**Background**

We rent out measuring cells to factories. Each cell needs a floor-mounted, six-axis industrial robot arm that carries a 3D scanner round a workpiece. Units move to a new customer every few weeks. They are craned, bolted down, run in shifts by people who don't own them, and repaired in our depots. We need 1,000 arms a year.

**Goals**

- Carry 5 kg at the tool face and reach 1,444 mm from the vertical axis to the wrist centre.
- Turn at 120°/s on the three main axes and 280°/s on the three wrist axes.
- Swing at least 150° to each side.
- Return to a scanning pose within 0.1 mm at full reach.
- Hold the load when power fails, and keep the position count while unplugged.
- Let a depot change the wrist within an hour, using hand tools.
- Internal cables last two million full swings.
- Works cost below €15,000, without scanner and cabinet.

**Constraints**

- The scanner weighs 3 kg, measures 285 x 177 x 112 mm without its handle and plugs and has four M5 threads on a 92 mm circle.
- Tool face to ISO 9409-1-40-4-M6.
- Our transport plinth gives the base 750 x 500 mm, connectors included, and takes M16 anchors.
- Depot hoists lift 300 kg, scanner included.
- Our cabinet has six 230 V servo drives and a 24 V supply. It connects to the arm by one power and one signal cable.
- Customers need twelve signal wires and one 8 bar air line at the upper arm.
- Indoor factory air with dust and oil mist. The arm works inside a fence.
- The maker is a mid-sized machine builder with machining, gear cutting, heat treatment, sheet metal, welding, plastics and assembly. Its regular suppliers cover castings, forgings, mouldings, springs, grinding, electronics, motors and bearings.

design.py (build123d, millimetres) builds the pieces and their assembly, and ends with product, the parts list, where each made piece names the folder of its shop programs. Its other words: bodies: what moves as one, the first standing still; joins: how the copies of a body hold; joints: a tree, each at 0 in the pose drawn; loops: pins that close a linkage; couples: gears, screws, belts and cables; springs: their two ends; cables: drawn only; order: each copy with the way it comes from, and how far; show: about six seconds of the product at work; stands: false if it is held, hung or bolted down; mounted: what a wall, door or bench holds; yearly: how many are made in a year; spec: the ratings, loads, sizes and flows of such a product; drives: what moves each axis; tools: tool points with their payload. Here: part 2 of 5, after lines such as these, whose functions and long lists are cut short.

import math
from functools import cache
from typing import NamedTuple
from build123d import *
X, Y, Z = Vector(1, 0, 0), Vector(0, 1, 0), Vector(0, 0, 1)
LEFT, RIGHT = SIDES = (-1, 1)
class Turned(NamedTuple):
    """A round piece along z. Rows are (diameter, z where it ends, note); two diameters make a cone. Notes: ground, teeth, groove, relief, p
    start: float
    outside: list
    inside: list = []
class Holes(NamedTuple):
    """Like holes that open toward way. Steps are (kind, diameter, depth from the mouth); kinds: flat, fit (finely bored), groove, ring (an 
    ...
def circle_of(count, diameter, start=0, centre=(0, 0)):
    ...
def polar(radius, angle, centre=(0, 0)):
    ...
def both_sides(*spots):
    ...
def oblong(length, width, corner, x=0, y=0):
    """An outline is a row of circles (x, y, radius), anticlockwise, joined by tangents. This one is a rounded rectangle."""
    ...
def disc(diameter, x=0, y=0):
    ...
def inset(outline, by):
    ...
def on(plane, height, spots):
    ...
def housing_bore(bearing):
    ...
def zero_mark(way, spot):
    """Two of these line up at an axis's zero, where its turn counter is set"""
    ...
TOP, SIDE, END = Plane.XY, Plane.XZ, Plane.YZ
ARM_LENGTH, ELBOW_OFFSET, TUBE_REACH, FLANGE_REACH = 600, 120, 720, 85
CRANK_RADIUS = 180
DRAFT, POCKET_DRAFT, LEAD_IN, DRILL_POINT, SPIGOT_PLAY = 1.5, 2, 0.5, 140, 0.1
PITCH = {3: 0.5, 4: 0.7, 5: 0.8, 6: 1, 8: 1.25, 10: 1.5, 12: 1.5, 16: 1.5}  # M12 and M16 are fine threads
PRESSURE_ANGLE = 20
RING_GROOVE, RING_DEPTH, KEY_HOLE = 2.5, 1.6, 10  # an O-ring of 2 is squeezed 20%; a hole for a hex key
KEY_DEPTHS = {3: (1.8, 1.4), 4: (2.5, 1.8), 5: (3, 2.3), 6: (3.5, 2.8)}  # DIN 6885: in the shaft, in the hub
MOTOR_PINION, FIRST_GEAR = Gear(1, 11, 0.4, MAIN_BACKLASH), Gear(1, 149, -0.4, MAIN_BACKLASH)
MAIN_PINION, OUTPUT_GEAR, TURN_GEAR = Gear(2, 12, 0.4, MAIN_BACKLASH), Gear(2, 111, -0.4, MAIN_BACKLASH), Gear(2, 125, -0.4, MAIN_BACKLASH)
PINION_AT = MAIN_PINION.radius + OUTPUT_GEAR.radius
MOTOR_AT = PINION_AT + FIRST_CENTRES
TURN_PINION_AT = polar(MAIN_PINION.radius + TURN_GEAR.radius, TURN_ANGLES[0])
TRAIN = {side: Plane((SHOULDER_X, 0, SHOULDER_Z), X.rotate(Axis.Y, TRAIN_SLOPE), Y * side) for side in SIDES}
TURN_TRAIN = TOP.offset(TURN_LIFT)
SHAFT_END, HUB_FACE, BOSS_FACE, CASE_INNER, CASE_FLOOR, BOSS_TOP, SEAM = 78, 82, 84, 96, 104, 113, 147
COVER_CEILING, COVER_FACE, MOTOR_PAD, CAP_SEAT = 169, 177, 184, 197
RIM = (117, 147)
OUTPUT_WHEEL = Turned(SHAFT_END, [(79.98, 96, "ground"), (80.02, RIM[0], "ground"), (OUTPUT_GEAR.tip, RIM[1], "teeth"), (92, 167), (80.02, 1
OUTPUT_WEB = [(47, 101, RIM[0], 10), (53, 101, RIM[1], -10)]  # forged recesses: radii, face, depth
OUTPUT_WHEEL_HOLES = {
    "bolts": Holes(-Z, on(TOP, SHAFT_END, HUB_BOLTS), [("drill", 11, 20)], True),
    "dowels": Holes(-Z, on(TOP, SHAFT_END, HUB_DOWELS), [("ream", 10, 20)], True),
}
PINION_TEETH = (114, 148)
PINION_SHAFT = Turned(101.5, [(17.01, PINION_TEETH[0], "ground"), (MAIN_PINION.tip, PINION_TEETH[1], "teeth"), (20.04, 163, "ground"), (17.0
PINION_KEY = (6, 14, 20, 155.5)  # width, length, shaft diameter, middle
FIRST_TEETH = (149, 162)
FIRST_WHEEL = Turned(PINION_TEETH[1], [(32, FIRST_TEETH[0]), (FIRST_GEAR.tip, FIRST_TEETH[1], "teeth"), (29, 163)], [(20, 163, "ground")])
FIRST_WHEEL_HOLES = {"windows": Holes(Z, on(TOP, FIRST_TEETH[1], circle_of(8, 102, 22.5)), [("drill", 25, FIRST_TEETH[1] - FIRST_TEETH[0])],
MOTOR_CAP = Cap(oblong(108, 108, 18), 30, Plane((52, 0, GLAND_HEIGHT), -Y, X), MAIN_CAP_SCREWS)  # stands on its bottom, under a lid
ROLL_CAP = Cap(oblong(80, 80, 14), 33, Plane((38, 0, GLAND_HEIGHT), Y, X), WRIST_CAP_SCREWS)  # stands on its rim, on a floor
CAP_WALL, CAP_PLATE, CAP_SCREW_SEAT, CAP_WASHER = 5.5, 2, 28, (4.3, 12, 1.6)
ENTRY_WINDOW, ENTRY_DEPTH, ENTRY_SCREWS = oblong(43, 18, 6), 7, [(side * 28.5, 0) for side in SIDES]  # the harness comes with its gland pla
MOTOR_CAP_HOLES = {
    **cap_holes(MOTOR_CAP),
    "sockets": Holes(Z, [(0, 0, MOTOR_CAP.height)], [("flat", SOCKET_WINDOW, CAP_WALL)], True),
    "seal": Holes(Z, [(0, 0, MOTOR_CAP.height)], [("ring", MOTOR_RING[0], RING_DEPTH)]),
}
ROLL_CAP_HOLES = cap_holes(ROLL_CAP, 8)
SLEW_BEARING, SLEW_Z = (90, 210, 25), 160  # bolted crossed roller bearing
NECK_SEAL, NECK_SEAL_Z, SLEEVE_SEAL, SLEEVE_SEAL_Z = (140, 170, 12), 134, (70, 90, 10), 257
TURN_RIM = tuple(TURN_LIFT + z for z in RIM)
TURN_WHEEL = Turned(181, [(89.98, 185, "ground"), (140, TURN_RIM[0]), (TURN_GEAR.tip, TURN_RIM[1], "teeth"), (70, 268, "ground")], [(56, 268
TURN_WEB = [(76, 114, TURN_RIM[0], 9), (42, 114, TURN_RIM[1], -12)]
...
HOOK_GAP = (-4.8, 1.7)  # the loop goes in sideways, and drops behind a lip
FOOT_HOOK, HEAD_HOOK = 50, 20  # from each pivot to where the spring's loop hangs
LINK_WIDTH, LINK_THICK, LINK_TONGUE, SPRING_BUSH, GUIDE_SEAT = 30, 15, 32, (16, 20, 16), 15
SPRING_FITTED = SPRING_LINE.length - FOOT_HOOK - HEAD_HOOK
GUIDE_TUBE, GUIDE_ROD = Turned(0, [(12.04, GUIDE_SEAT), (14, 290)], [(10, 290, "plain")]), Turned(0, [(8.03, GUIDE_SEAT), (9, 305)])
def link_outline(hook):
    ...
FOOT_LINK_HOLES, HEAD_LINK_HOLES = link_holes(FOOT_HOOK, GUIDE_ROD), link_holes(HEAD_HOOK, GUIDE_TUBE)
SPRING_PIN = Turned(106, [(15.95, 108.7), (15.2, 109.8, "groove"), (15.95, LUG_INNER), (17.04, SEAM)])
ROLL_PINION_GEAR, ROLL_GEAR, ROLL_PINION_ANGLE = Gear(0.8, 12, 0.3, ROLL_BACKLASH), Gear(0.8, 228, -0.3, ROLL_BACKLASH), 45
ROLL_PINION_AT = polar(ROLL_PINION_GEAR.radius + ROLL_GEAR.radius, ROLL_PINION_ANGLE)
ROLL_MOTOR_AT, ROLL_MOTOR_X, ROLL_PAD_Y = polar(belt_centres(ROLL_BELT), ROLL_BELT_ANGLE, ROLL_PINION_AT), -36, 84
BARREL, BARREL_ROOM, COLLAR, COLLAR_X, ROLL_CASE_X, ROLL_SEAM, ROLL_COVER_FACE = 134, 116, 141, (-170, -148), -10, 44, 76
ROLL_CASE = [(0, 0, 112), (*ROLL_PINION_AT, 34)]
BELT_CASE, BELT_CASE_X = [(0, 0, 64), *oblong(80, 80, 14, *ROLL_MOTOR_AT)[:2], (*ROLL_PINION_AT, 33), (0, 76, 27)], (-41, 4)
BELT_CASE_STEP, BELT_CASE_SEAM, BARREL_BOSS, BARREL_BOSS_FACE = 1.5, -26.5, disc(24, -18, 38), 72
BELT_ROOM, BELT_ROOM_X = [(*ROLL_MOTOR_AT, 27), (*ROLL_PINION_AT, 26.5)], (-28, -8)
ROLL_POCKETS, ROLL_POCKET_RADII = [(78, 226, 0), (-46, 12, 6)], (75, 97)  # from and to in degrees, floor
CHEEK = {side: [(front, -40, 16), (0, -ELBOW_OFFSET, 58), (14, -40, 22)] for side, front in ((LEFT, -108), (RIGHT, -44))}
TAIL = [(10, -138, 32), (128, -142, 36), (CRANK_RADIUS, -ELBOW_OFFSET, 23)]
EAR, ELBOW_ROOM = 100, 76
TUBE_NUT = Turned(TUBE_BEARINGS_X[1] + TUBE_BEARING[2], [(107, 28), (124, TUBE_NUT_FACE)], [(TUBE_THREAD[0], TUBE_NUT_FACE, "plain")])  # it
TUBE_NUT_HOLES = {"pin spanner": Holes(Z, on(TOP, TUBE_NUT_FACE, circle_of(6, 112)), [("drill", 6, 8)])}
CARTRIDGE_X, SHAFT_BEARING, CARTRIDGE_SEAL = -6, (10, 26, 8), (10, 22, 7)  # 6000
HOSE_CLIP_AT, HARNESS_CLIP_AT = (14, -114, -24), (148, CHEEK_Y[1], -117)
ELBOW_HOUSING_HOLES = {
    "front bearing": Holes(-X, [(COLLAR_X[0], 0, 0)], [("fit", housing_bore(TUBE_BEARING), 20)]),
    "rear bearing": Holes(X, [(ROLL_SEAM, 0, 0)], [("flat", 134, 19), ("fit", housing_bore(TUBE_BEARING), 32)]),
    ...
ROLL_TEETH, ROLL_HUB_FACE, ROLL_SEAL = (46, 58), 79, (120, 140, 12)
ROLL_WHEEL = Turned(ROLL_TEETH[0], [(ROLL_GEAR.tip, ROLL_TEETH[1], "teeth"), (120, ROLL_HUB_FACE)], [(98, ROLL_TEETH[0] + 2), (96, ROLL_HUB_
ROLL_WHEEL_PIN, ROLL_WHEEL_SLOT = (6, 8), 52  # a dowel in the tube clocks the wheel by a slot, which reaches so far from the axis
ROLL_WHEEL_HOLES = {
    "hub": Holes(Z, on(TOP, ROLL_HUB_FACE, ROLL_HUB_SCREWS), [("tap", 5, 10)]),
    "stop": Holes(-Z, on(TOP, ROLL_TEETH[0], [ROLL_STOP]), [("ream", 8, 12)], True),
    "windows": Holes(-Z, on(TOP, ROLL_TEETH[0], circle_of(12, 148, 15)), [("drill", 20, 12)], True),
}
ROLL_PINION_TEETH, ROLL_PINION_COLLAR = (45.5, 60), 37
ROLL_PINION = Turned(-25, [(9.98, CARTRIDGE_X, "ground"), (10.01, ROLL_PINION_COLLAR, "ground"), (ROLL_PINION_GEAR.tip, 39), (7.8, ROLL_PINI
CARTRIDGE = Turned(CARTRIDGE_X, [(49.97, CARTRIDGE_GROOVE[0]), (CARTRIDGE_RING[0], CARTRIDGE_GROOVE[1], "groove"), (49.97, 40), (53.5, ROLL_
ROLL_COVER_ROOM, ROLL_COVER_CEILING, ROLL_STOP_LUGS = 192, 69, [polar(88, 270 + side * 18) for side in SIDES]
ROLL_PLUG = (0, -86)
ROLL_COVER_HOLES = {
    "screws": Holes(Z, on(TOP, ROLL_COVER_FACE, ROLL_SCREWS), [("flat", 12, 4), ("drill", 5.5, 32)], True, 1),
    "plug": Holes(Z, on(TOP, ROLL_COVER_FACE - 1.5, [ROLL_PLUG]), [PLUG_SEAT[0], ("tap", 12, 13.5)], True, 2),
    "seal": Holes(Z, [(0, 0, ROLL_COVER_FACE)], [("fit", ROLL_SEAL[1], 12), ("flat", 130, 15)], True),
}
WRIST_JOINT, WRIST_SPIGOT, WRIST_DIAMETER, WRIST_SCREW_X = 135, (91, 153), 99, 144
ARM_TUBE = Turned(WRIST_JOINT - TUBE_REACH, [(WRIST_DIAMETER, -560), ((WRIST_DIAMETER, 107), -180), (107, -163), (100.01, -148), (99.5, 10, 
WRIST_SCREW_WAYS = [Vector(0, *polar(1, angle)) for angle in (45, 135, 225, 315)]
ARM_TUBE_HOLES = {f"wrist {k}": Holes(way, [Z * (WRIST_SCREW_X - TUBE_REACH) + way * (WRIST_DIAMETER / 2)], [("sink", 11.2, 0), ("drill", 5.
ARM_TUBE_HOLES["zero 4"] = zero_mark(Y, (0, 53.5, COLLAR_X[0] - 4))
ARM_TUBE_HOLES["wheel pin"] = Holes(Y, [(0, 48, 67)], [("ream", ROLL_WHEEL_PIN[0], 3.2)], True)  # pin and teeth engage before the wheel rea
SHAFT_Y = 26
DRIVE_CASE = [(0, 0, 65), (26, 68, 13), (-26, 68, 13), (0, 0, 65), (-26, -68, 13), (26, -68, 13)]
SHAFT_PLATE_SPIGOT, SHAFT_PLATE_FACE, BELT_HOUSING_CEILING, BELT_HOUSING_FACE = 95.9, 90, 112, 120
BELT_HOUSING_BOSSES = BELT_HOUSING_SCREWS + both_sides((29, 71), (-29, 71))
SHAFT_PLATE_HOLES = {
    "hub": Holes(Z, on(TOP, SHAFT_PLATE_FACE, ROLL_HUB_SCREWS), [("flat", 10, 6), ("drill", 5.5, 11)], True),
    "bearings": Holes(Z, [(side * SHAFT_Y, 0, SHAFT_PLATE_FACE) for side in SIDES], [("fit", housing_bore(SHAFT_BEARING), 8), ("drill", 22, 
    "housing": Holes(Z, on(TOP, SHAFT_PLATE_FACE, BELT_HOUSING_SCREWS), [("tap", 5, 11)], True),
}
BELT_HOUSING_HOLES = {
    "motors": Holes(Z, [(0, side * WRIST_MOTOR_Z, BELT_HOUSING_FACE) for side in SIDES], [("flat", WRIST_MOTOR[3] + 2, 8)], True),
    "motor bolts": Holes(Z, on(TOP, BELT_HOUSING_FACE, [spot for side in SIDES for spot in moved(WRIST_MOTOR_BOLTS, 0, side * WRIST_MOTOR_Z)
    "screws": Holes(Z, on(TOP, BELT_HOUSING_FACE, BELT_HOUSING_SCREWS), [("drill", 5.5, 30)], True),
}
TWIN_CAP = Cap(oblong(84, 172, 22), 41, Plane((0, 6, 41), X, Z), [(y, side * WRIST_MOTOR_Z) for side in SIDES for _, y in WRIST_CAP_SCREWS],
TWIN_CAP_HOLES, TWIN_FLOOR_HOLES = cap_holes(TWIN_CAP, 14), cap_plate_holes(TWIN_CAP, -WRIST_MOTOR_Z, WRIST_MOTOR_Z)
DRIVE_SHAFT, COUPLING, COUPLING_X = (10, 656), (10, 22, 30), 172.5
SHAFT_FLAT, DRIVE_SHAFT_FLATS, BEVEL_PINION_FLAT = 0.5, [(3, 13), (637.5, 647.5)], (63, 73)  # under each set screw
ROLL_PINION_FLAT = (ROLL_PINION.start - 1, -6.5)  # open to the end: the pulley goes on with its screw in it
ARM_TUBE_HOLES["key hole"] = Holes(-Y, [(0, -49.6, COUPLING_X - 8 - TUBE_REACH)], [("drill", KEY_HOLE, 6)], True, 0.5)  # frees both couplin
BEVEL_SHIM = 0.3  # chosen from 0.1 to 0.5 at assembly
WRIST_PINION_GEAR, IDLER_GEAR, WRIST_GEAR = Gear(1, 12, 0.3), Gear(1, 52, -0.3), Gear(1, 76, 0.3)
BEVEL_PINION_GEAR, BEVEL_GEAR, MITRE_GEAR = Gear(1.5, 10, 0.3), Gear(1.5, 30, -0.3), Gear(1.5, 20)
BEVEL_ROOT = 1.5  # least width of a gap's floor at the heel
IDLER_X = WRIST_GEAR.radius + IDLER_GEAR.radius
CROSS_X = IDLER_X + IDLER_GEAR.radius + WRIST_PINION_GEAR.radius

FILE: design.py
BODY_DRUM, BODY_HALF, NOSE, NOSE_END = 94, 26, 50, 70
FORK_HALF, FORK_ROOT, GEAR_FLOOR, WRIST_SEAM, WRIST_HALF = 26.5, 54, 35, 46, 60
WRIST_SIDE = [(0, 0, 49), (CROSS_X, 0, 36)]
WRIST_NOTCHES, WRIST_NOTCH, WRIST_NOTCH_Z = (68, 122), 12, 45
WRIST_TEETH = (36.5, 44.5)
FORK_BEARING, FORK_BEARING_Y, CROSS_BEARING, BEVEL_BEARING, MITRE_BEARING, SPINDLE_BEARING = (40, 52, 7), 28, SHAFT_BEARING, (10, 30, 14), (12, 28, 12), (20, 42, 12)
IDLER_BEARING = (8.04, 12.04, 10)  # HK0810: a drawn cup is oversize until it is pressed in
CROSS_BEARING_Y = 1.5
FLANGE_SEAL, FLANGE_SEAL_Z = (30, 42, 7), 62
WRIST_COVER_SCREWS = both_sides(polar(44.5, 135), (30, 38), (116, 22))
WRIST_DOWEL, WRIST_DIAMOND, WRIST_DOWEL_AT = (4, 12), (3.98, 1), (76, 33)  # the idler pin locates each cover and this diamond dowel clocks it
WRIST_HOUSING_HOLES = {
    **{f"{name} {side}": Holes(Y * side, on(SIDE, -side * face, spots), steps, through) for side in SIDES for name, face, spots, steps, through in (
        ("wheel", WRIST_SEAM, [(0, 0)], [("flat", 81, 11), ("fit", housing_bore(FORK_BEARING), WRIST_SEAM - FORK_BEARING_Y), ("flat", 49, WRIST_SEAM - FORK_HALF)], True),
        ("idler", WRIST_SEAM, [(IDLER_X, 0)], [("flat", 56, 11)], False),
        ("bevel", WRIST_SEAM, [(CROSS_X, 0)], [("flat", 49, 36), ("fit", housing_bore(CROSS_BEARING), WRIST_SEAM - CROSS_BEARING_Y), ("flat", 22, 45)], False),
        ("idler pin", GEAR_FLOOR, [(IDLER_X, 0)], [("fit", 8, 9)], False),
        ("cover", WRIST_SEAM, WRIST_COVER_SCREWS, [("tap", 3, 8)], False),
        ("dowels", WRIST_SEAM, [(WRIST_DOWEL_AT[0], -side * WRIST_DOWEL_AT[1])], [("ream", 4, 6)], False))},
    "hollows": Holes(X, [(WRIST_SPIGOT[1], 0, side * 26) for side in SIDES], [("flat", 26, 36)]),
    "zero 5": zero_mark(Z, (0, -31, 49.4)),
    "pinions": Holes(X, [(WRIST_SPIGOT[1], side * SHAFT_Y, 0) for side in SIDES], [("fit", housing_bore(BEVEL_BEARING), 14.7), ("groove", 31.4, 16), ("fit", housing_bore(BEVEL_BEARING), 30), ("flat", 24, 38)]),
    **{f"tube {k}": Holes(way, [X * WRIST_SCREW_X + way * (WRIST_SPIGOT[0] / 2)], [("tap", 5, 10)]) for k, way in enumerate(WRIST_SCREW_WAYS)},
}
WRIST_COVER_TAIL, WRIST_COVER_BOSS, GREASE_PLUG = 52, (38, 57.5), (32, 37)
WRIST_COVER_HOLES = {
    "plug": Holes(-Z, [(0, 0, WRIST_SEAM)], [("flat", GREASE_PLUG[0], WRIST_HALF - WRIST_SEAM)], True),
    "idler pin": Holes(-Z, [(IDLER_X, 0, WRIST_SEAM)], [("fit", 8, 4.2)]),
    "bearing": Holes(-Z, [(CROSS_X, 0, WRIST_SEAM)], [("fit", CROSS_BEARING[1] + 0.01, CROSS_BEARING[2]), ("flat", 22, CROSS_BEARING[2] + 0.5)]),  # H7: the cover slides over the outer ring by hand
    "dowels": Holes(-Z, on(TOP, WRIST_SEAM, [WRIST_DOWEL_AT]), [("ream", 4, 6)], True),
    "screws": Holes(Z, on(TOP, WRIST_HALF, WRIST_COVER_SCREWS), [("flat", 6, 10.5), ("drill", 3.4, 14)], True),
}
BEVEL_PINION = Turned(15.9, [((13.6, 18.7), 21.9, "teeth"), (18.7, 24.5, "teeth"), (12.5, 27), (10.01, 41, "ground"), (9.6, 42.1, "groove"), (9.98, 76, "ground")])
BEVEL_WHEEL = Turned(4.7, [((33, 45.6), 6.5, "teeth"), (45.6, 13, "teeth"), (20, 16.5 - BEVEL_SHIM)], [(31.6, 8, "teeth"), (9.99, 16.5 - BEVEL_SHIM, "ground")])
CROSS_TEETH = (35.5, WRIST_SEAM)
CROSS_SHAFT = Turned(CROSS_BEARING_Y, [(10.01, 18, "ground"), (12, 22), (10, CROSS_TEETH[0], "groove"), (WRIST_PINION_GEAR.tip, CROSS_TEETH[1], "teeth"), (10.01, WRIST_SEAM + CROSS_BEARING[2], "ground")])
CROSS_KEY, MITRE_KEY, SPINDLE_KEY = (3, 8, 10, 13.9), (4, 18, 12, 42.5), (5, 16, 16, 55)  # bevel wheels and twist wheel are also pressed on
IDLER = Turned(GEAR_FLOOR + 0.2, [(18, WRIST_TEETH[0]), (IDLER_GEAR.tip, WRIST_TEETH[1], "teeth"), (18, WRIST_SEAM - 0.2)], [(12, WRIST_SEAM - 0.2, "ground")])
BEND_WHEEL = Turned(BODY_HALF - 2, [(40, GEAR_FLOOR, "ground"), (44, WRIST_TEETH[0]), (WRIST_GEAR.tip, WRIST_TEETH[1], "teeth")])
BEND_SCREWS = circle_of(4, 26, 45)
TWIST_WHEEL_HOLES = {"windows": Holes(Z, on(TOP, WRIST_TEETH[1], circle_of(10, 57)), [("drill", 11, WRIST_TEETH[1] - WRIST_TEETH[0])], True)}
BEND_WHEEL_HOLES = {"screws": Holes(Z, on(TOP, WRIST_TEETH[1], BEND_SCREWS), [("flat", 10, 8.5), ("drill", 5.5, 20.5)], True), **TWIST_WHEEL_HOLES}
TWIST_HUB_END = 52
TWIST_WHEEL = Turned(32, [(19, WRIST_TEETH[0]), (WRIST_GEAR.tip, WRIST_TEETH[1], "teeth"), (24, TWIST_HUB_END)], [(11.99, TWIST_HUB_END, "ground")])
TRUNNION = Turned(18.5, [(35.95, BODY_HALF), (40, GEAR_FLOOR), (44, 36)], [(housing_bore(MITRE_BEARING), 32), (24, 36)])
MITRE_HEAD, MITRE_RECESS, MITRE_BACK = [((22.3, 32.1), 13.9, "teeth"), (32.1, 17.5, "teeth")], (19, 12, "teeth"), 20
MITRE_SHAFT = Turned(9.7, [*MITRE_HEAD, (16, MITRE_BACK - BEVEL_SHIM), (12.01, TWIST_HUB_END, "ground"), (11.5, TWIST_HUB_END + 1.1, "groove"), (11.98, 55.5, "ground")], [MITRE_RECESS, (0, 55.5)])
SPINDLE = Turned(9.7, [*MITRE_HEAD, (25, MITRE_BACK - BEVEL_SHIM), (20.01, 43.5, "ground"), (15.98, 66, "ground")], [MITRE_RECESS, (0, 66)])
SPINDLE_HOLES = {"screw": Holes(Z, [(0, 0, 66)], [("tap", 6, 15)])}
TILTING_BODY_HOLES = {
    "spindle": Holes(-X, [(-NOSE_END, 0, 0)], [("fit", housing_bore(SPINDLE_BEARING), 24.15), ("groove", 44.5, 26), ("fit", housing_bore(SPINDLE_BEARING), 50), ("flat", 35, 66)]),
    "zero 5": zero_mark(Z, (0, -22, BODY_DRUM / 2)),
    "zero 6": zero_mark(Z, (4 - NOSE_END, 0, NOSE / 2)),
    "trunnion": Holes(-Y, [(0, -BODY_HALF, 0)], [("fit", 36, 9), ("flat", 34, 22)]),
    "wheel": Holes(Y, [(0, BODY_HALF, 0)], [("fit", 40, 2)]),
    "screws": Holes(Y, on(SIDE, 2 - BODY_HALF, BEND_SCREWS), [("tap", 5, 13)]),
    "windows": Holes(Y, on(SIDE, -BODY_HALF, [polar(33, angle) for angle in (-84, -42, 0, 42, 84)]), [("drill", 18, 2 * BODY_HALF)], True),
}
FLANGE_SCREWS, FLANGE_DOWEL, FLANGE_WASHER_Z = circle_of(4, 40, 45), (20, 0), 67  # ISO 9409-1-40-4-M6
FLANGE_WASHER = (6.6, 22, 6)  # it bridges the flange's bore, and clamps the flange against the spindle's bearings
TOOL_FLANGE = Turned(44, [(26, 50), (30, 71), (50, FLANGE_REACH)], [(16, FLANGE_WASHER_Z), (25, FLANGE_REACH)])
TOOL_FLANGE_HOLES = {
    "screws": Holes(Z, on(TOP, FLANGE_REACH, FLANGE_SCREWS), [("tap", 6, 14)], True),
    "zero 6": zero_mark(-X, (-25, 0, 75)),
    "dowel": Holes(Z, on(TOP, FLANGE_REACH, [FLANGE_DOWEL]), [("ream", 6, 7)]),
}

# Scanner, along the flange's axis; it looks toward +x
SCANNER_Z, SCANNER_X, SCANNER_WIDTH, SCANNER_EDGE = (152, 264), (-55, 85), 280, 18
LENS_Y, LENS_Z, LENS_HOOD, LENS_FRONT, LENS = (-102, 0, 102), 212, (70, 84), 110, 48
HANDLE, HANDLE_X, HANDLE_BAR = (120, 305), 24, (22, 14)
SCANNER_SEAM, SCANNER_RIBS, SCANNER_RIB, SCANNER_FOOT = 198, (172, 186), (84, 6, 2.5), (12, 26)  # rib: length, width, height; the foot stands out at the back
SCANNER_SCREWS = circle_of(4, 92, 45)
ADAPTER = Turned(80, [(24.96, FLANGE_REACH), (80, 106), (66, 144, "groove"), (104, SCANNER_Z[0])], [(18, SCANNER_Z[0], "plain")])
ADAPTER_HOLES = {
    "flange": Holes(Z, on(TOP, SCANNER_Z[0], FLANGE_SCREWS), [("flat", 11, 47), ("drill", 6.6, 67)], True),
    "scanner": Holes(Z, on(TOP, SCANNER_Z[0], SCANNER_SCREWS), [("drill", 5.5, 8)], True),
    "dowel": Holes(-Z, on(TOP, FLANGE_REACH, [FLANGE_DOWEL]), [("ream", 6, 7)]),
}


# Features. Those that return nothing act on the part being built.


def tangent_normals(outline):
    """The way that the tangent from each circle to the next faces, in degrees."""
    return [math.degrees(math.atan2(b[1] - a[1], b[0] - a[0]) - math.acos((a[2] - b[2]) / math.dist(a[:2], b[:2]))) for a, b in zip(outline, outline[1:] + outline[:1])]


def hull(outline):
    """The face inside an outline of circles."""
    if len(outline) == 1:
        x, y, r = outline[0]
        return Face(Wire(Edge.make_circle(r, Plane((x, y, 0)))))
    normals, edges = tangent_normals(outline), []
    for a, b, before, after in zip(outline, outline[1:] + outline[:1], normals[-1:] + normals, normals):
        edges.append(Edge.make_three_point_arc(*(polar(a[2], angle, a) for angle in (before, before + (after - before) % 360 / 2, after))))
        edges.append(Edge.make_line(polar(a[2], after, a), polar(b[2], after, b)))
    return Face(Wire(edges))


def rounded_polygon(corners):
    """A face through (x, y, corner radius), anticlockwise."""
    face = Face(Wire.make_polygon([corner[:2] for corner in corners]))
    for x, y, radius in corners:
        if radius:
            face = face.fillet_2d(radius, [face.vertices().sort_by_distance((x, y, 0))[0]])
    return face


def lump(outline, plane, start, end, draft=DRAFT, edge=0, heel=0):
    """An outline extruded from start to end along the plane's normal, narrowing by its draft; edge rounds the end, heel the start."""
    with BuildPart(mode=Mode.PRIVATE) as block:
        extrude(hull(outline), amount=abs(end - start), taper=draft)
        for radius, which in ((edge, -1), (heel, 0)):
            if radius:
                fillet(block.faces().sort_by(Axis.Z)[which].edges(), radius)
    solid = block.part.solid()
    return plane.offset(start) * (solid if end > start else solid.mirror(Plane.XY))


def pad(outline, plane, start, end, draft=DRAFT, edge=0, heel=0):
    add(lump(outline, plane, start, end, draft, edge, heel))


def pocket(outline, plane, start, end, draft=POCKET_DRAFT, edge=0):
    add(lump(outline, plane, start, end, draft, edge), mode=Mode.SUBTRACT)


def blend(builder, radius):
    """Fillets the line along which the last feature meets the rest."""
    fillet(builder.edges(Select.NEW), radius)


def contour(start, rows):
    """(radius, z, note) at both ends of each row."""
    points = []
    for diameter, end, *note in rows:
        first, last = diameter if isinstance(diameter, tuple) else (diameter, diameter)
        points += [(first / 2, start, *(note or [""])), (last / 2, end, *(note or [""]))]
        start = end
    return points


def half_section(piece):
    """The outer and inner contour as (radius, z) with z rising. Each square outer corner has a lead-in, but for teeth and grooves."""
    outer = contour(piece.start, piece.outside)
    inner = contour(piece.start, piece.inside or [(0, outer[-1][1])])
    sides = []
    for points, other, way in ((outer, inner, 1), (inner, outer, -1)):
        ring, side = [other[0], *points, other[-1]], []
        for k, (r, z, note) in enumerate(points, 1):
            face, run = (ring[k - 1], ring[k + 1]) if k % 2 else (ring[k + 1], ring[k - 1])
            thread = not isinstance(note, str)
            size = round(min(0.7 * note if thread else LEAD_IN, (0.9 if thread else 0.4) * way * (r - face[0]), 0.4 * abs(run[1] - z)), 1)
            if r and size >= 0.2 and run[0] == r and note not in ("teeth", "plain") and (thread or face[2] != "groove"):
                side += [(r - way * size, z), (r, z + size)] if k % 2 else [(r, z - size), (r - way * size, z)]
            elif not side or side[-1] != (r, z):
                side.append((r, z))
        sides.append(side)
    return sides


def spun(points):
    return Solid.revolve(Face(Wire.make_polygon([(r, 0, z) for r, z in points])), 360, Axis.Z)


def turn(piece):
    outer, inner = half_section(piece)
    revolve(Face(Wire.make_polygon([(r, 0, z) for r, z in outer + inner[::-1]])), Axis.Z)


def pilot_hole(kind, diameter, depth):
    """Diameter and depth of the drill that goes before a blind tap or reamer."""
    return {"tap": (diameter - PITCH.get(diameter, 0), depth + 3 * PITCH.get(diameter, 0)), "ream": (diameter - 0.2, depth + 1)}.get(kind, (diameter, depth))


def hole_tool(holes):
    """The room that one hole takes, with its mouth at the origin."""
    kind, diameter, depth = holes.steps[0]
    if kind == "ring":
        return spun([(diameter / 2 + r, z) for r, z in ((0, 1), (RING_GROOVE, 1), (RING_GROOVE, -depth), (0, -depth))])
    points, top, before = [(0, holes.above + 0.01)], holes.above + 0.01, ""
    for (kind, diameter, depth), following in zip(holes.steps, [*holes.steps[1:], None]):
        r = diameter / 2
        if kind == "sink":
            depth = r - following[1] / 2
            points += [(r + top, top), (r - depth, -depth)]
        elif kind in ("fit", "ream") and before != "groove":
            points += [(r + LEAD_IN, top), (r, top - LEAD_IN), (r, -depth)]
        else:
            points += [(r, top), (r, -depth)]
        top, before = -depth, kind
    if holes.through:
        points[-1:] = [(r, top - 0.01), (0, top - 0.01)]
    elif kind in ("drill", "ream", "tap"):
        size, reach = pilot_hole(kind, diameter, depth)
        points += [(size / 2, top), (size / 2, -reach), (0, -reach - size / 2 / math.tan(math.radians(DRILL_POINT / 2)))]
    else:
        points.append((0, top))
    return spun(dict.fromkeys(points))


def machine(table):
    for holes in table.values():
        tool = hole_tool(holes)
        with Locations(*[Plane(spot, z_dir=holes.way) for spot in holes.spots]):
            add(tool, mode=Mode.SUBTRACT)


def gap_angle(gear, radius):
    """Half the angle, in degrees, that a tooth gap spans at that radius."""
    pressure = math.radians(PRESSURE_ANGLE)
    roll = math.acos(min(gear.radius * math.cos(pressure) / radius, 1))
    gap = gear.module * (math.pi / 2 - 2 * gear.shift * math.tan(pressure)) + gear.backlash
    return math.degrees(gap / (2 * gear.radius) + math.tan(roll) - roll - math.tan(pressure) + pressure)


def arcs_through(points):
    return [Edge.make_three_point_arc(*points[k:k + 3]) for k in range(0, len(points) - 2, 2)]


def cut_teeth(gear, start, end):
    """Involute teeth, with a gap on +x."""
    root, tip = gear.tip / 2 - 2.25 * gear.module, gear.tip / 2 - 0.01
    foot = max(root + 0.3 * gear.module, gear.radius * math.cos(math.radians(PRESSURE_ANGLE)))
    shares = (0, 0.08, 0.3, 0.6, 1) if gear.teeth < 20 else (0, 0.45, 1)  # a pinion's flank is two arcs, a wheel's one
    flank = [(r, gap_angle(gear, r)) for r in (foot + share * (tip - foot) for share in shares)]
    floor, step, edges = flank[0][1] - math.degrees(0.15 * gear.module / root), 360 / gear.teeth, []
    for k in range(gear.teeth):
        falling, rising = ([polar(r, k * step + way * angle) for r, angle in flank] for way in SIDES)
        corners = [falling[0], polar(root, k * step - floor), polar(root, k * step + floor), rising[0]]
        edges += [*arcs_through(falling[::-1]), *map(Edge.make_line, corners, corners[1:]), *arcs_through(rising)]
        edges.append(Edge.make_line(rising[-1], polar(tip, (k + 1) * step - flank[-1][1])))
    gaps = Face(Wire.make_circle(tip + 2), [Wire(edges)])
    extrude(Pos(0, 0, start) * gaps, amount=end - start, dir=Z, mode=Mode.SUBTRACT, clean=False)


def bevel_section(gear, mate, share):
    """Points of one flank, from the root to past the tip, at that share of the cone distance. The apex is the origin and the gap lies on +x."""
    cone = math.atan2(gear.teeth, mate.teeth)
    spur = gear._replace(teeth=gear.teeth / math.cos(cone))
    back = math.hypot(gear.radius, mate.radius) / math.cos(cone)
    points = []
    for height in (-1.2, -0.75, -0.3, 0.15, 0.65, 1.2):
        reach = spur.radius + (height + gear.shift) * gear.module
        x, y = polar(reach * math.cos(cone), gap_angle(spur, reach) / math.cos(cone))
        points.append(Vector(x, max(y, BEVEL_ROOT / 2 + 0.02 * len(points)), back - reach * math.sin(cone)))
    line = Vector(gear.radius, 0, mate.radius)
    return [point * (share * line.dot(line) / point.dot(line)) for point in points]


def cut_bevel_teeth(gear, mate):
    sections = []
    for share in (0.6, 1.25):
        flank = bevel_section(gear, mate, share)
        other = [Vector(point.X, -point.Y, point.Z) for point in flank[::-1]]
        sections.append(Wire([Edge.make_spline(flank), Edge.make_three_point_arc(flank[-1], (flank[-1] + other[0]) * 0.7 - (flank[0] + other[-1]) * 0.2, other[0]), Edge.make_spline(other), Edge.make_line(other[-1], flank[0])]))
    gap = Solid.make_loft(sections, ruled=True)
    with PolarLocations(0, gear.teeth):
        add(gap, mode=Mode.SUBTRACT)


def key_place(key):
    width, _, shaft, middle = key
    return Plane((shaft / 2 - KEY_DEPTHS[width][0], 0, middle), Z, X)


def key_outline(key):
    return [(side * (key[1] - key[0]) / 2, 0, key[0] / 2) for side in SIDES]


def cut_key_seat(key):
    pocket(key_outline(key), key_place(key), 0, key[0], 0)


def cut_keyway(key):
    width, _, shaft, _ = key
    Box(shaft / 2 + KEY_DEPTHS[width][1], width, 400, align=(Align.MIN, Align.CENTER, Align.CENTER), mode=Mode.SUBTRACT)


def cut_box(xs, ys, zs):
    with Locations(tuple(sum(span) / 2 for span in (xs, ys, zs))):
        Box(*(abs(b - a) for a, b in (xs, ys, zs)), mode=Mode.SUBTRACT)


def web_recess(inner, outer, face, depth):
    """The ring that a forging die presses into a wheel's face."""
    lean, over = 0.25 * abs(depth), -math.copysign(4, depth)
    corners = [(inner - 1, face + over, 0), (inner + lean, face + depth, 4), (outer - lean, face + depth, 4), (outer + 1, face + over, 0)]
    return Solid.revolve(SIDE * rounded_polygon(corners), 360, Axis.Z)


# Castings. Each is drawn as cast, with stock on the faces to be machined if asked, and then machined.


def base_casting(stock=0):
    with BuildPart() as base:
        pad(BASE_OUTLINE, TOP, BASE_SKIRT, BASE_DECK, 2, 12)
        pad(BASE_BOX, TOP, BASE_SKIRT, BASE_BOX_TOP + stock)
        pad(disc(BASE_NECK), TOP, BASE_DECK - 2, SLEW_SPIGOT_TOP + stock)
        blend(base, 6)
        for x, y in (FRONT_FOOT, *REAR_FEET):
            pad([(x, y, FOOT_PAD / 2), (0.8 * x, 0.72 * y, 44)], TOP, BASE_SKIRT, FOOT_HEIGHT, 3, 5)
            pad(disc(FOOT_PAD - 6, x, y), TOP, BASE_SKIRT, -stock, 3)
        with BuildPart(mode=Mode.SUBTRACT):
            pad(inset(BASE_OUTLINE, BASE_WALL), TOP, BASE_SKIRT, BASE_DECK - BASE_WALL, 2, 6)
            pad(BASE_BOX_ROOM, TOP, BASE_SKIRT, BASE_BOX_TOP - 16, 2, 6)
            pad(oblong(*LID_WINDOW, 10, LID_X), TOP, BASE_BOX_TOP - 20, BASE_BOX_TOP + 10, 2)
            pad(oblong(70, REAR_WINDOW[0], 10, BASE_REAR), TOP, REAR_SILL, REAR_WINDOW[1], 2)
            pocket(disc(BASE_RING[1]), TOP, BASE_DECK, BASE_RING_Z, 2, 1.5)
            pad(disc(BASE_RING[0]), TOP, BASE_RING_Z, BASE_HUB_Z - 2, 2, 2)
            pocket(disc(48, -STOP_RADIUS), TOP, BASE_DECK, 72, 2, 4)
            for x, y, z in (TRUNK_CLAMP_AT, BASE_EARTH):
                pocket(disc(22, x, y), TOP, BASE_DECK, z, 2, 2)
            for spot in BOTTOM_SCREWS:
                pocket(disc(BOTTOM_BOSS, *spot), TOP, 0, BASE_SKIRT + BASE_WALL)
            for k in range(BASE_RIBS):
                pocket([(*polar(reach, 30 + 360 * k / BASE_RIBS), BASE_RIB / 2 + 1) for reach in (76, 250)], TOP, BASE_DECK, BASE_RIB_Z, 2, 3)
            for x, y in REAR_FEET:
                pocket(disc(FOOT_PAD + 8, x, y), TOP, BASE_DECK, 0)
        pocket(disc(BASE_CABLE_WAY + 6), TOP, BASE_HUB_Z - 10, SLEW_Z + 12)
    return base.part


def make_base():
    with BuildPart() as base:
        add(base_casting())
        seat, spigot = NECK_SEAT / 2, SLEW_SPIGOT / 2
        steps = [(spigot - 2 * NECK_LEAD_IN, SLEW_SPIGOT_TOP + NECK_LEAD_IN), (spigot, SLEW_SPIGOT_TOP - NECK_LEAD_IN), (spigot, SLEW_Z), (seat - NECK_LEAD_IN, SLEW_Z), (seat, SLEW_Z - NECK_LEAD_IN), (seat, BASE_NECK_Z)]
        add(spun([*steps, (100, BASE_NECK_Z), (100, SLEW_SPIGOT_TOP + NECK_LEAD_IN)]), mode=Mode.SUBTRACT)
        cut_box((BASE_REAR, 400), (-200, 200), (0, 200))
        machine(BASE_HOLES)
    return base.part

def cable_drum_casting(stock=0):
    with BuildPart() as drum:
        pad(disc(DRUM_LIP), TOP, DRUM_Z, LOOP_Z, POCKET_DRAFT, 2)
        pad(disc(DRUM), TOP, DRUM_Z, DRUM_TOP + stock, POCKET_DRAFT)
        blend(drum, 3)
        pocket(disc(DRUM - 2 * DRUM_WALL), TOP, DRUM_Z, DRUM_ROOF, edge=3)
        pocket(DRUM_GAP_OUTLINE, TOP, DRUM_Z, DRUM_ROOF - 4, DRAFT, 5)
        fillet([edge for edge in drum.edges(Select.NEW) if edge.center().Z > DRUM_Z + 1], 1.5)
    return drum.part


def make_cable_drum():
    with BuildPart() as drum:
        add(cable_drum_casting())
        machine(DRUM_HOLES)
    return drum.part


def frame_casting(stock=0):
    with BuildPart() as frame:
        pad(TURN_CASE, TOP, TURN_SEAM - stock, FRAME_DECK, 0, 8)
        pad(TURN_MOTOR_PAD, TURN_TRAIN, COVER_CEILING + 2, MOTOR_PAD + stock)
        for side in SIDES:
            pad(CASE, TRAIN[side], CASE_INNER, SEAM + stock, heel=CASE_EDGE)
            pad(GUSSET, SIDE, -side * CASE_INNER, -side * GUSSET_FACE, edge=10, heel=CASE_EDGE - 2)
            pad(LUG, SIDE, -side * LUG_INNER, -side * (SEAM + stock), heel=3)
        for side in SIDES:
            with BuildPart(mode=Mode.SUBTRACT):
                pad(inset(CASE, CASE_WALL), TRAIN[side], SEAM + 6, CASE_FLOOR, 2, 5)
                for spot in CASE_BOLTS + CASE_DOWELS:
                    pocket(disc(BOLT_BOSS + 2, *spot), TRAIN[side], CASE_FLOOR - 1, SEAM + 7)
                pocket([(0, 0, MAIN_BOSS / 2), (PINION_AT, 0, PINION_BOSS / 2)], TRAIN[side], CASE_FLOOR - 1, BOSS_TOP + stock, 5)
            pad(disc(MAIN_BOSS), TRAIN[side], CASE_INNER + 1, BOSS_FACE - stock, 5)
            pad(disc(PINION_BOSS, PINION_AT), TRAIN[side], CASE_INNER + 1, CASE_INNER - 2, 20)
            for x in BUFFER_XS:
                pad(oblong(*BUFFER_POST, 4, x, BUFFER_Z - BUFFER_POST[1] / 2), SIDE, -side * (CASE_INNER + 1), -side * (2 * BUFFER_Y - CASE_INNER), 0, 2)
        with BuildPart(mode=Mode.SUBTRACT):
            pad(inset(TURN_CASE, CASE_WALL), TOP, TURN_SEAM - 6, TURN_CEILING, 2, 4)
            pad(TURN_LOFT, TOP, TURN_CEILING - 5, TURN_LOFT_Z, 2, 4)
            for spot in TURN_BOLTS + TURN_DOWELS:
                pocket(disc(BOLT_BOSS + 1, *spot), TOP, TURN_CEILING + 1, TURN_SEAM - 7)
            pocket(disc(SLEEVE_SEAL[1] + 18), TOP, FRAME_DECK, SLEEVE_SEAL_Z - 11, 5)
            pocket(disc(PINION_BOSS, *TURN_PINION_AT), TOP, FRAME_DECK, TURN_BOSS_Z, 5)
    return frame.part


def make_frame():
    with BuildPart() as frame:
        add(frame_casting())
        machine(FRAME_HOLES)
    return frame.part


def turn_cover_casting(stock=0):
    with BuildPart() as cover:
        pad(TURN_CASE, TOP, TURN_SEAM + 4, TURN_COVER_Z, edge=2)
        pad(disc(NECK), TOP, TURN_COVER_Z + 1, NECK_Z, 2, 8)
        blend(cover, 5)
        pad(disc(PINION_BOSS, *TURN_PINION_AT), TOP, TURN_COVER_Z + 1, TURN_COVER_Z - 8, 5, 3)
        pad([(STOP_RADIUS, 0, TURN_STOP_LUG[0] / 2), (NECK / 2 - 8, 0, 8)], TOP, TURN_COVER_Z + 1, TURN_STOP_LUG[1], 2, 3)
        split(bisect_by=TOP.offset(TURN_SEAM + stock), keep=Keep.BOTTOM)
    return cover.part


def make_turn_cover():
    with BuildPart() as cover:
        add(turn_cover_casting())
        machine(TURN_COVER_HOLES)
    return cover.part


def gear_cover_casting(stock=0):
    with BuildPart() as cover:
        pad(inset(CASE, 0.5), TOP, SEAM - 4, COVER_FACE, COVER_DRAFT, COVER_EDGE)
        pad(disc(COVER_BOSS), TOP, COVER_FACE - 1, CAP_SEAT + stock, 15)
        blend(cover, 5)
        pad(oblong(106, 106, 12, MOTOR_AT), TOP, COVER_FACE - 1, MOTOR_PAD + stock, 5)
        pad(disc(PINION_DOME, PINION_AT), TOP, COVER_FACE - 1, PINION_DOME_FACE + stock, 5)
        with BuildPart(mode=Mode.SUBTRACT):
            pad(inset(CASE, CASE_WALL), TOP, SEAM - 6, COVER_CEILING, COVER_DRAFT, 4)
            for spot in CASE_BOLTS:
                pocket(disc(COVER_BOLT_BOSS, *spot), TOP, COVER_CEILING + 1, SEAM - 7, 5)
            for spot in CASE_DOWELS:
                pocket(disc(BOLT_BOSS + 2, *spot), TOP, COVER_CEILING + 1, SEAM - 7, 5)
            for boss in (disc(MAIN_BOSS - 16), disc(PINION_BOSS, PINION_AT)):
                pocket(boss, TOP, COVER_CEILING + 1, 165, 10)
        split(bisect_by=TOP.offset(SEAM - stock))
    return cover.part


def make_gear_cover():
    with BuildPart() as cover:
        add(gear_cover_casting())
        machine(GEAR_COVER_HOLES)
    return cover.part


def arm_beam(corners, wall, edge):
    """The lower arm's beam, or the room in it: drafted from the middle plane, and narrowing toward the elbow."""
    narrowing = (ARM_HALF[0] - ARM_HALF[1]) / ARM_LENGTH
    with BuildPart(mode=Mode.PRIVATE) as beam:
        extrude(rounded_polygon(corners), amount=ARM_HALF[0] + 4, taper=DRAFT)
        split(bisect_by=Plane((0, 0, ARM_HALF[0] - wall), z_dir=(0, narrowing, 1)), keep=Keep.BOTTOM)
        fillet(beam.faces().sort_by(Axis.Z)[-1].edges(), edge)
        mirror(about=Plane.XY)
    return SIDE * beam.part.solid()


def lower_arm_room():
    with BuildPart(mode=Mode.PRIVATE) as room:
        add(arm_beam(ARM_ROOM, ARM_WALL, ARM_EDGE - ARM_WALL))
        for side in SIDES:  # the cheeks thicken round the shoulder
            pocket([(-30, -60, 130), (-30, 40, 130)], SIDE, -side * (ARM_HALF[0] + 2), -side * ARM_FORK, 60)
        for x, y, z in (ARM_EARTH, ARM_CLIP_AT):
            pocket(disc(24, y, z), END, ARM_ROOM[0][0] - 2, x, 10)
        pad(oblong(150, 2 * ARM_FORK_TOP - 80, 20, 50, 40), SIDE, -ARM_FORK, ARM_FORK, 0, 8, 8)
        pad(CABLE_WINDOW, Plane(CABLE_WINDOW_AT, (1, 0, 0.4), (-0.4, 0, 1)), -35, 45, 0)
    return room.part


def lower_arm_casting(stock=0):
    with BuildPart() as arm:
        add(arm_beam(ARM_OUTLINE, 0, ARM_EDGE))
        for side in SIDES:
            pad(disc(ARM_HUB), SIDE, 0, side * ARM_HUB_HALF, edge=4)
            pad(disc(ELBOW_BOSS, 0, ARM_LENGTH), SIDE, 0, side * (ELBOW_HALF + stock))
            pad(ARM_LEDGE, SIDE, 0, side * ARM_LEDGE_HALF, edge=2.5)
            pad(oblong(BUFFER_PAD[1], BUFFER_PAD[0], 2, -BUFFER_PAD[1] / 2), Plane(FRONT_BUFFER_AT, FRONT_BUFFER_WAY, Y), 0, side * BUFFER_PAD[0] / 2)
        pad(disc(ARM_BOSS), SIDE, ARM_HUB_HALF - 1, HUB_FACE + stock, 15)
        blend(arm, 4)
        for side in SIDES:
            pad(disc(STOP_LUG[0], 0, STOP_LUG_RADIUS), SIDE, side * ARM_FORK, side * STOP_LUG[1], edge=3)
        add(lower_arm_room(), mode=Mode.SUBTRACT)
    return arm.part


def make_lower_arm():
    with BuildPart() as arm:
        add(lower_arm_casting())
        machine(LOWER_ARM_HOLES)
    return arm.part


def crank_casting(stock=0):
    with BuildPart() as crank:
        pad(CRANK_WEB, SIDE, 4 - CRANK_WEB_Y[0], -CRANK_WEB_Y[1], edge=2)
        pad(disc(CRANK_HUB), SIDE, 1 - CRANK_WEB_Y[1], -HUB_FACE - stock)
        split(bisect_by=SIDE.offset(stock - CRANK_WEB_Y[0]), keep=Keep.BOTTOM)
    return crank.part


def make_crank():
    with BuildPart() as crank:
        add(crank_casting())
        machine(CRANK_HOLES)
    return crank.part


def rod_casting(stock=0):
    with BuildPart() as rod:
        pad([(0, z, ROD_WIDTH / 2) for z in (0, ARM_LENGTH)], SIDE, 0, ROD_HALF, 3, 3)
        pocket([(0, z, ROD_FLUTE / 2) for z in (ROD_EYE, ARM_LENGTH - ROD_EYE)], SIDE, ROD_HALF + 1, ROD_WEB, 15, 3)
        for z in (0, ARM_LENGTH):
            pad(disc(ROD_EYE, 0, z), SIDE, 0, ROD_EYE_HALF + stock)
        mirror(about=SIDE)
    return rod.part


def make_parallel_rod():
    with BuildPart() as rod:
        add(rod_casting())
        machine(ROD_HOLES)
    return rod.part


def parted(outline, span, edge, heel):
    """A case along x whose end faces fall away from the plane y = 0."""
    with BuildPart(mode=Mode.PRIVATE) as case:
        pad(outline, END, span[1], span[0], 0, edge, heel)
        for side in SIDES:
            split(bisect_by=Plane((span[0] + 0.1, 0, 0), z_dir=X.rotate(Axis.Z, -side * 1.1)))
            if heel:
                split(bisect_by=Plane((span[1] - 0.1, 0, 0), z_dir=-X.rotate(Axis.Z, side * 1.1)))
    return case.part


def elbow_housing_rooms():
    with BuildPart(mode=Mode.PRIVATE) as rooms:
        pad(disc(BARREL_ROOM), END, COLLAR_X[0] - 10, ROLL_SEAM + 10, 0)
        pad(BELT_ROOM, END, *BELT_ROOM_X, 0)
        middle, width = sum(ROLL_POCKET_RADII) / 2, ROLL_POCKET_RADII[1] - ROLL_POCKET_RADII[0]
        for start, end, floor in ROLL_POCKETS:
            with BuildSketch(END.offset(floor)):
                SlotArc(Edge.make_circle(middle, start_angle=start, end_angle=end), width)
            extrude(amount=ROLL_SEAM + 10 - floor, dir=X)
    return rooms.part


def elbow_housing_casting(stock=0):
    with BuildPart() as housing:
        add(parted(ROLL_CASE, (ROLL_CASE_X, ROLL_SEAM + stock), 12, 0))
        pad(disc(BARREL), END, 0, COLLAR_X[1] - 6, 0)
        add(Solid.make_cone(COLLAR / 2, BARREL / 2 - 1, 10, END.offset(COLLAR_X[1])))
        pad(disc(COLLAR), END, COLLAR_X[1], COLLAR_X[0] - stock, 0)
        add(parted(BELT_CASE, (BELT_CASE_SEAM, BELT_CASE_X[1]), 0, 8))
        add(parted(inset(BELT_CASE, BELT_CASE_STEP), (BELT_CASE_X[0], ROLL_CASE_X), 6, 0))
        pad(BARREL_BOSS, SIDE, BARREL / 4, BARREL_BOSS_FACE, 3, 4)
        pad(oblong(34, 44, 8, HOSE_CLIP_AT[0], HOSE_CLIP_AT[2] + 8), SIDE, 100, -HOSE_CLIP_AT[1], 5)
        for side in SIDES:
            pad(CHEEK[-side], SIDE, side * 30, side * CHEEK_Y[1], edge=8)
            pad(TAIL, SIDE, side * CHEEK_Y[0], side * CHEEK_Y[1], edge=6)
            pad(disc(EAR, 0, -ELBOW_OFFSET), SIDE, side * (CHEEK_Y[1] - 6), side * (EAR_FACE + stock), 15)
        with BuildPart(mode=Mode.SUBTRACT):  # the lower arm swings between the cheeks
            pad([(-150, -200, 10), (90, -200, 10), (90, -45, 10), (-150, -45, 10)], SIDE, -CHEEK_Y[0], CHEEK_Y[0], 0, 6, 6)
            pocket(disc(BARREL + 1), END, -170, 0, 0)
            pocket(disc(COLLAR + 1), END, -170, COLLAR_X[1] + 10, 0)
            pocket(inset(ROLL_CASE, -0.5), END, ROLL_CASE_X, ROLL_SEAM + stock, 0)
            pad(disc(ELBOW_ROOM, 0, -ELBOW_OFFSET), SIDE, -CHEEK_Y[0], CHEEK_Y[0], 0)
        pocket(inset(ROLL_CASE, -1.5), END, ROLL_SEAM + stock, ROLL_COVER_FACE, 0)
        pocket(inset(ROLL_CASE, -3), END, ROLL_SEAM + 4, CRANK_RADIUS + 30, 0)
        add(elbow_housing_rooms(), mode=Mode.SUBTRACT)
    return housing.part


def make_elbow_housing():
    with BuildPart() as housing:
        add(elbow_housing_casting())
        cut_box((ROLL_MOTOR_X - 10, ROLL_MOTOR_X), (ROLL_PAD_Y, 200), (-62, 120))
        machine(ELBOW_HOUSING_HOLES)
    return housing.part


def roll_cover_casting(stock=0):
    with BuildPart() as cover:
        pad(ROLL_CASE, TOP, ROLL_SEAM - 4, ROLL_COVER_FACE, 3, 9)
        with BuildPart(mode=Mode.SUBTRACT):
            pad(disc(ROLL_COVER_ROOM), TOP, ROLL_SEAM - 5, ROLL_COVER_CEILING, 2, 3)
            pad(disc(30, *ROLL_PINION_AT), TOP, ROLL_SEAM - 5, ROLL_COVER_CEILING - 1, 2, 3)
            pocket(disc(ROLL_SEAL[1] + 13), TOP, ROLL_COVER_CEILING + 1, ROLL_COVER_FACE - 15, 3)
            pocket(disc(32, *ROLL_PLUG), TOP, ROLL_COVER_CEILING + 1, ROLL_COVER_FACE - 13, 3)
            for spot in ROLL_STOP_LUGS:
                pocket(disc(28, *spot), TOP, ROLL_COVER_CEILING + 1, ROLL_COVER_FACE - 14, 3)
        split(bisect_by=TOP.offset(ROLL_SEAM - stock))
    return cover.part


def make_roll_cover():
    with BuildPart() as cover:
        add(roll_cover_casting())
        machine(ROLL_COVER_HOLES)
    return cover.part


def shaft_plate_casting(stock=0):
    with BuildPart() as plate:
        pad(DRIVE_CASE, TOP, SHAFT_PLATE_FACE + 3, ROLL_HUB_FACE - stock)
        pad(disc(SHAFT_PLATE_SPIGOT + 3 * stock), TOP, ROLL_HUB_FACE, ROLL_HUB_FACE - 4 - stock, 2 * stock)
        split(bisect_by=TOP.offset(SHAFT_PLATE_FACE + stock), keep=Keep.BOTTOM)
    return plate.part


def make_shaft_plate():
    with BuildPart() as plate:
        add(shaft_plate_casting())
        machine(SHAFT_PLATE_HOLES)
    return plate.part


def belt_housing_casting(stock=0):
    with BuildPart() as housing:
        pad(DRIVE_CASE, TOP, SHAFT_PLATE_FACE - 3, BELT_HOUSING_FACE + stock)
        with BuildPart(mode=Mode.SUBTRACT):
            pad(inset(DRIVE_CASE, 5), TOP, SHAFT_PLATE_FACE - 4, BELT_HOUSING_CEILING, 2, 3)
            for spot in BELT_HOUSING_BOSSES:
                pocket(disc(16, *spot), TOP, BELT_HOUSING_CEILING + 1, SHAFT_PLATE_FACE - 5)
        split(bisect_by=TOP.offset(SHAFT_PLATE_FACE - stock))
    return housing.part


def make_belt_housing():
    with BuildPart() as housing:
        add(belt_housing_casting())
        machine(BELT_HOUSING_HOLES)
    return housing.part


def cap_casting(cap, stock=0):
    with BuildPart() as shell:
        pad(cap.outline, TOP, -3, cap.height, edge=5)
        if stock:
            pad(inset(cap.outline, 5), TOP, cap.height - 1, cap.height + stock, 30)
        with BuildPart(mode=Mode.SUBTRACT):
            pad(inset(cap.outline, CAP_WALL), TOP, -4, cap.height - CAP_WALL, DRAFT, 3)
            for spot in cap.screws:
                pocket(disc(cap.screw_hole + 14, *spot), TOP, cap.height, -5)
            for mouth, foot in zip(on(cap.entry, 0, ENTRY_SCREWS), on(cap.entry, -7, ENTRY_SCREWS)):
                if cap.entry.z_dir == Z:
                    pocket(disc(13, foot.X, foot.Y), TOP, cap.height, foot.Z - 7)
                else:
                    pocket([(mouth.X, mouth.Y, 7), (foot.X, foot.Y, 7)], TOP, cap.height, -5)
        split(bisect_by=TOP.offset(-stock))
    return shell.part


def end_cap(cap, holes):
    with BuildPart() as shell:
        add(cap_casting(cap))
        pocket(oblong(200, 200, 5), cap.entry, 0, 5, 0)
        pocket(ENTRY_WINDOW, cap.entry, 0, -ENTRY_DEPTH, 0)
        machine(holes)
    return shell.part


def make_motor_cap():
    return end_cap(MOTOR_CAP, MOTOR_CAP_HOLES)


def make_roll_motor_cap():
    return end_cap(ROLL_CAP, ROLL_CAP_HOLES)


def make_twin_motor_cap():
    return end_cap(TWIN_CAP, TWIN_CAP_HOLES)


def wrist_housing_casting(stock=0):
    with BuildPart() as wrist:
        for side in SIDES:
            pad(inset(WRIST_SIDE, -1), SIDE, 0, side * (WRIST_SEAM + stock), 1.2)
        pad(disc(WRIST_DIAMETER), END, 10, WRIST_SPIGOT[1] + stock, 0)
        cut_box((-60, FORK_ROOT - stock), (stock - FORK_HALF, FORK_HALF - stock), (-60, 60))
    return wrist.part


def make_wrist_housing():
    with BuildPart() as wrist:
        add(wrist_housing_casting())
        for side in SIDES:
            cut_box((-60, 160), (side * WRIST_SEAM, side * 60), (-60, 60))
        for x in WRIST_NOTCHES:
            cut_box([x + side * WRIST_NOTCH / 2 for side in SIDES], (-60, 60), (WRIST_NOTCH_Z, 60))
        spigot = (WRIST_SPIGOT[0] - SPIGOT_PLAY) / 2
        add(END * spun([(spigot, WRIST_JOINT), (60, WRIST_JOINT), (60, 160), (spigot, 160)]), mode=Mode.SUBTRACT)
        machine(WRIST_HOUSING_HOLES)
    return wrist.part


def wrist_cover_casting(stock=0):
    with BuildPart() as cover:
        pad([(0, 0, WRIST_SIDE[0][2] - 1), WRIST_SIDE[1]], TOP, WRIST_SEAM - 3, WRIST_COVER_TAIL, 3, 3)
        pad(WRIST_SIDE[:1], TOP, WRIST_SEAM - 3, WRIST_HALF, 2, 6)
        pad(disc(WRIST_COVER_BOSS[0], CROSS_X), TOP, WRIST_COVER_TAIL - 1, WRIST_COVER_BOSS[1], 20, 1.5)
        pocket(disc(72), TOP, WRIST_SEAM - 4, WRIST_HALF - 6, 5, 3)
        split(bisect_by=TOP.offset(WRIST_SEAM - stock))
    return cover.part


def make_wrist_cover():
    with BuildPart() as cover:
        add(wrist_cover_casting())
        machine(WRIST_COVER_HOLES)
    return cover.part


def tilting_body_blank(stock=0):
    with BuildPart() as body:
        pad(disc(BODY_DRUM), SIDE, -BODY_HALF - stock, BODY_HALF + stock, 0)
        pad(disc(NOSE), END, 0, -NOSE_END - stock, 0)
    return body.part


def make_tilting_body():
    with BuildPart() as body:
        add(tilting_body_blank())
        machine(TILTING_BODY_HOLES)
    return body.part


# Gears and shafts


def make_turn_wheel():
    with BuildPart() as wheel:
        turn(TURN_WHEEL)
        add([web_recess(*web) for web in TURN_WEB], mode=Mode.SUBTRACT)
        machine(TURN_WHEEL_HOLES)
        cut_teeth(TURN_GEAR, *TURN_RIM)
    return wheel.part


def make_output_wheel():
    with BuildPart() as wheel:
        turn(OUTPUT_WHEEL)
        add([web_recess(*web) for web in OUTPUT_WEB], mode=Mode.SUBTRACT)
        machine(OUTPUT_WHEEL_HOLES)
        cut_teeth(OUTPUT_GEAR, *RIM)
    return wheel.part


def make_pinion_shaft():
    with BuildPart() as shaft:
        turn(PINION_SHAFT)
        cut_key_seat(PINION_KEY)
        cut_teeth(MAIN_PINION, *PINION_TEETH)
    return shaft.part


def make_first_wheel():
    with BuildPart() as wheel:
        turn(FIRST_WHEEL)
        cut_keyway(PINION_KEY)
        machine(FIRST_WHEEL_HOLES)
        cut_teeth(FIRST_GEAR, *FIRST_TEETH)
    return wheel.part


def make_roll_wheel():
    with BuildPart() as wheel:
        turn(ROLL_WHEEL)
        cut_box([side * ROLL_WHEEL_PIN[0] / 2 for side in SIDES], (0, ROLL_WHEEL_SLOT), (ROLL_TEETH[0], ROLL_HUB_FACE))
        machine(ROLL_WHEEL_HOLES)
        cut_teeth(ROLL_GEAR, *ROLL_TEETH)
    return wheel.part

def make_roll_pinion():
    with BuildPart() as pinion:
        turn(ROLL_PINION)
        cut_box((DRIVE_SHAFT[0] / 2 - SHAFT_FLAT, 10), (-10, 10), ROLL_PINION_FLAT)
        cut_teeth(ROLL_PINION_GEAR, *ROLL_PINION_TEETH)
    return pinion.part


def make_drive_shaft():
    diameter, length = DRIVE_SHAFT
    with BuildPart() as shaft:
        pad(disc(diameter), TOP, 0, length, 0)
        for span in DRIVE_SHAFT_FLATS:
            cut_box((diameter / 2 - SHAFT_FLAT, diameter), (-diameter, diameter), span)
    return shaft.part


def make_bevel_pinion():
    with BuildPart() as pinion:
        turn(BEVEL_PINION)
        cut_box((DRIVE_SHAFT[0] / 2 - SHAFT_FLAT, 10), (-10, 10), BEVEL_PINION_FLAT)
        cut_bevel_teeth(BEVEL_PINION_GEAR, BEVEL_GEAR)
    return pinion.part


def make_bevel_wheel():
    with BuildPart() as wheel:
        turn(BEVEL_WHEEL)
        cut_keyway(CROSS_KEY)
        cut_bevel_teeth(BEVEL_GEAR, BEVEL_PINION_GEAR)
    return wheel.part


def make_cross_shaft():
    with BuildPart() as shaft:
        turn(CROSS_SHAFT)
        cut_key_seat(CROSS_KEY)
        cut_teeth(WRIST_PINION_GEAR, *CROSS_TEETH)
    return shaft.part


def make_idler():
    with BuildPart() as idler:
        turn(IDLER)
        cut_teeth(IDLER_GEAR, *WRIST_TEETH)
    return idler.part


def make_bend_wheel():
    with BuildPart() as wheel:
        turn(BEND_WHEEL)
        machine(BEND_WHEEL_HOLES)
        cut_teeth(WRIST_GEAR, *WRIST_TEETH)
    return wheel.part


def make_twist_wheel():
    with BuildPart() as wheel:
        turn(TWIST_WHEEL)
        cut_keyway(MITRE_KEY)
        machine(TWIST_WHEEL_HOLES)
        cut_teeth(WRIST_GEAR, *WRIST_TEETH)
    return wheel.part


def make_mitre_shaft():
    with BuildPart() as shaft:
        turn(MITRE_SHAFT)
        cut_key_seat(MITRE_KEY)
        cut_bevel_teeth(MITRE_GEAR, MITRE_GEAR)
    return shaft.part


def make_flange_spindle():
    with BuildPart() as spindle:
        turn(SPINDLE)
        cut_key_seat(SPINDLE_KEY)
        machine(SPINDLE_HOLES)
        cut_bevel_teeth(MITRE_GEAR, MITRE_GEAR)
    return spindle.part


# Turned pieces


def turned_piece(profile, holes=None):
    with BuildPart() as piece:
        turn(profile)
        machine(holes or {})
    return piece.part


def make_neck_sleeve():
    return turned_piece(NECK_SLEEVE)


def make_stop_pin():
    return turned_piece(STOP_PIN)


def make_cable_tube():
    return turned_piece(CABLE_TUBE, CABLE_TUBE_HOLES)


def make_cable_flange():
    return turned_piece(CABLE_FLANGE, CABLE_FLANGE_HOLES)


def make_bearing_cap():
    return turned_piece(BEARING_CAP, BEARING_CAP_HOLES)


def make_support_carrier():
    return turned_piece(SUPPORT_CARRIER, SUPPORT_CARRIER_HOLES)


def make_crank_pin():
    return turned_piece(CRANK_PIN)


def make_tail_pin():
    return turned_piece(TAIL_PIN, TAIL_PIN_HOLES)


def make_tail_sleeve():
    return turned_piece(TAIL_SLEEVE)


def make_spring_pin():
    return turned_piece(SPRING_PIN)


def make_pinion_cartridge():
    return turned_piece(CARTRIDGE)


def make_arm_tube():
    return turned_piece(ARM_TUBE, ARM_TUBE_HOLES)


def make_tube_lock_nut():
    return turned_piece(TUBE_NUT, TUBE_NUT_HOLES)


def make_trunnion():
    return turned_piece(TRUNNION)


def make_tool_flange():
    with BuildPart() as flange:
        turn(TOOL_FLANGE)
        with Locations(Rot(0, 0, 180 / MITRE_GEAR.teeth)):
            cut_keyway(SPINDLE_KEY)
        machine(TOOL_FLANGE_HOLES)
    return flange.part


def make_scanner_adapter():
    return turned_piece(ADAPTER, ADAPTER_HOLES)


def make_elbow_stub():
    with BuildPart() as stub:
        turn(ELBOW_STUB)
        for side in SIDES:
            cut_box((side * STUB_FLATS[0] / 2, side * 20), (-20, 20), STUB_FLATS[1:])
    return stub.part


def sleeve(bore, outside, length):
    with BuildPart() as tube:
        with BuildSketch():
            Circle(outside / 2)
            if bore:
                Circle(bore / 2, mode=Mode.SUBTRACT)
        extrude(amount=length)
    return tube.part


def make_guide_tube():
    return turned_piece(GUIDE_TUBE)


def make_guide_rod():
    return turned_piece(GUIDE_ROD)


def make_balancing_spring():
    return sleeve(SPRING_OUTER - 2 * SPRING_WIRE, SPRING_OUTER, SPRING_FITTED)


# Sheet and board


def hole_outline(hole):
    """A hole in a plate is (x, y, diameter), or an outline."""
    return hole if isinstance(hole, list) else disc(hole[2], *hole[:2])


def flat_plate(outline, holes, thickness=SHEET):
    with BuildPart() as plate:
        with BuildSketch():
            add(hull(outline))
            for hole in holes:
                add(hull(hole_outline(hole)), mode=Mode.SUBTRACT)
        extrude(amount=thickness)
    return plate.part


def spring_link(hook, holes):
    with BuildPart() as link:
        pad(link_outline(hook), TOP, 0, LINK_THICK, 0)
        cut_box([hook + x for x in HOOK_GAP], (0, LINK_WIDTH), (0, LINK_THICK))
        machine(holes)
    return link.part


def make_foot_link():
    return spring_link(FOOT_HOOK, FOOT_LINK_HOLES)


def make_head_link():
    return spring_link(HEAD_HOOK, HEAD_LINK_HOLES)
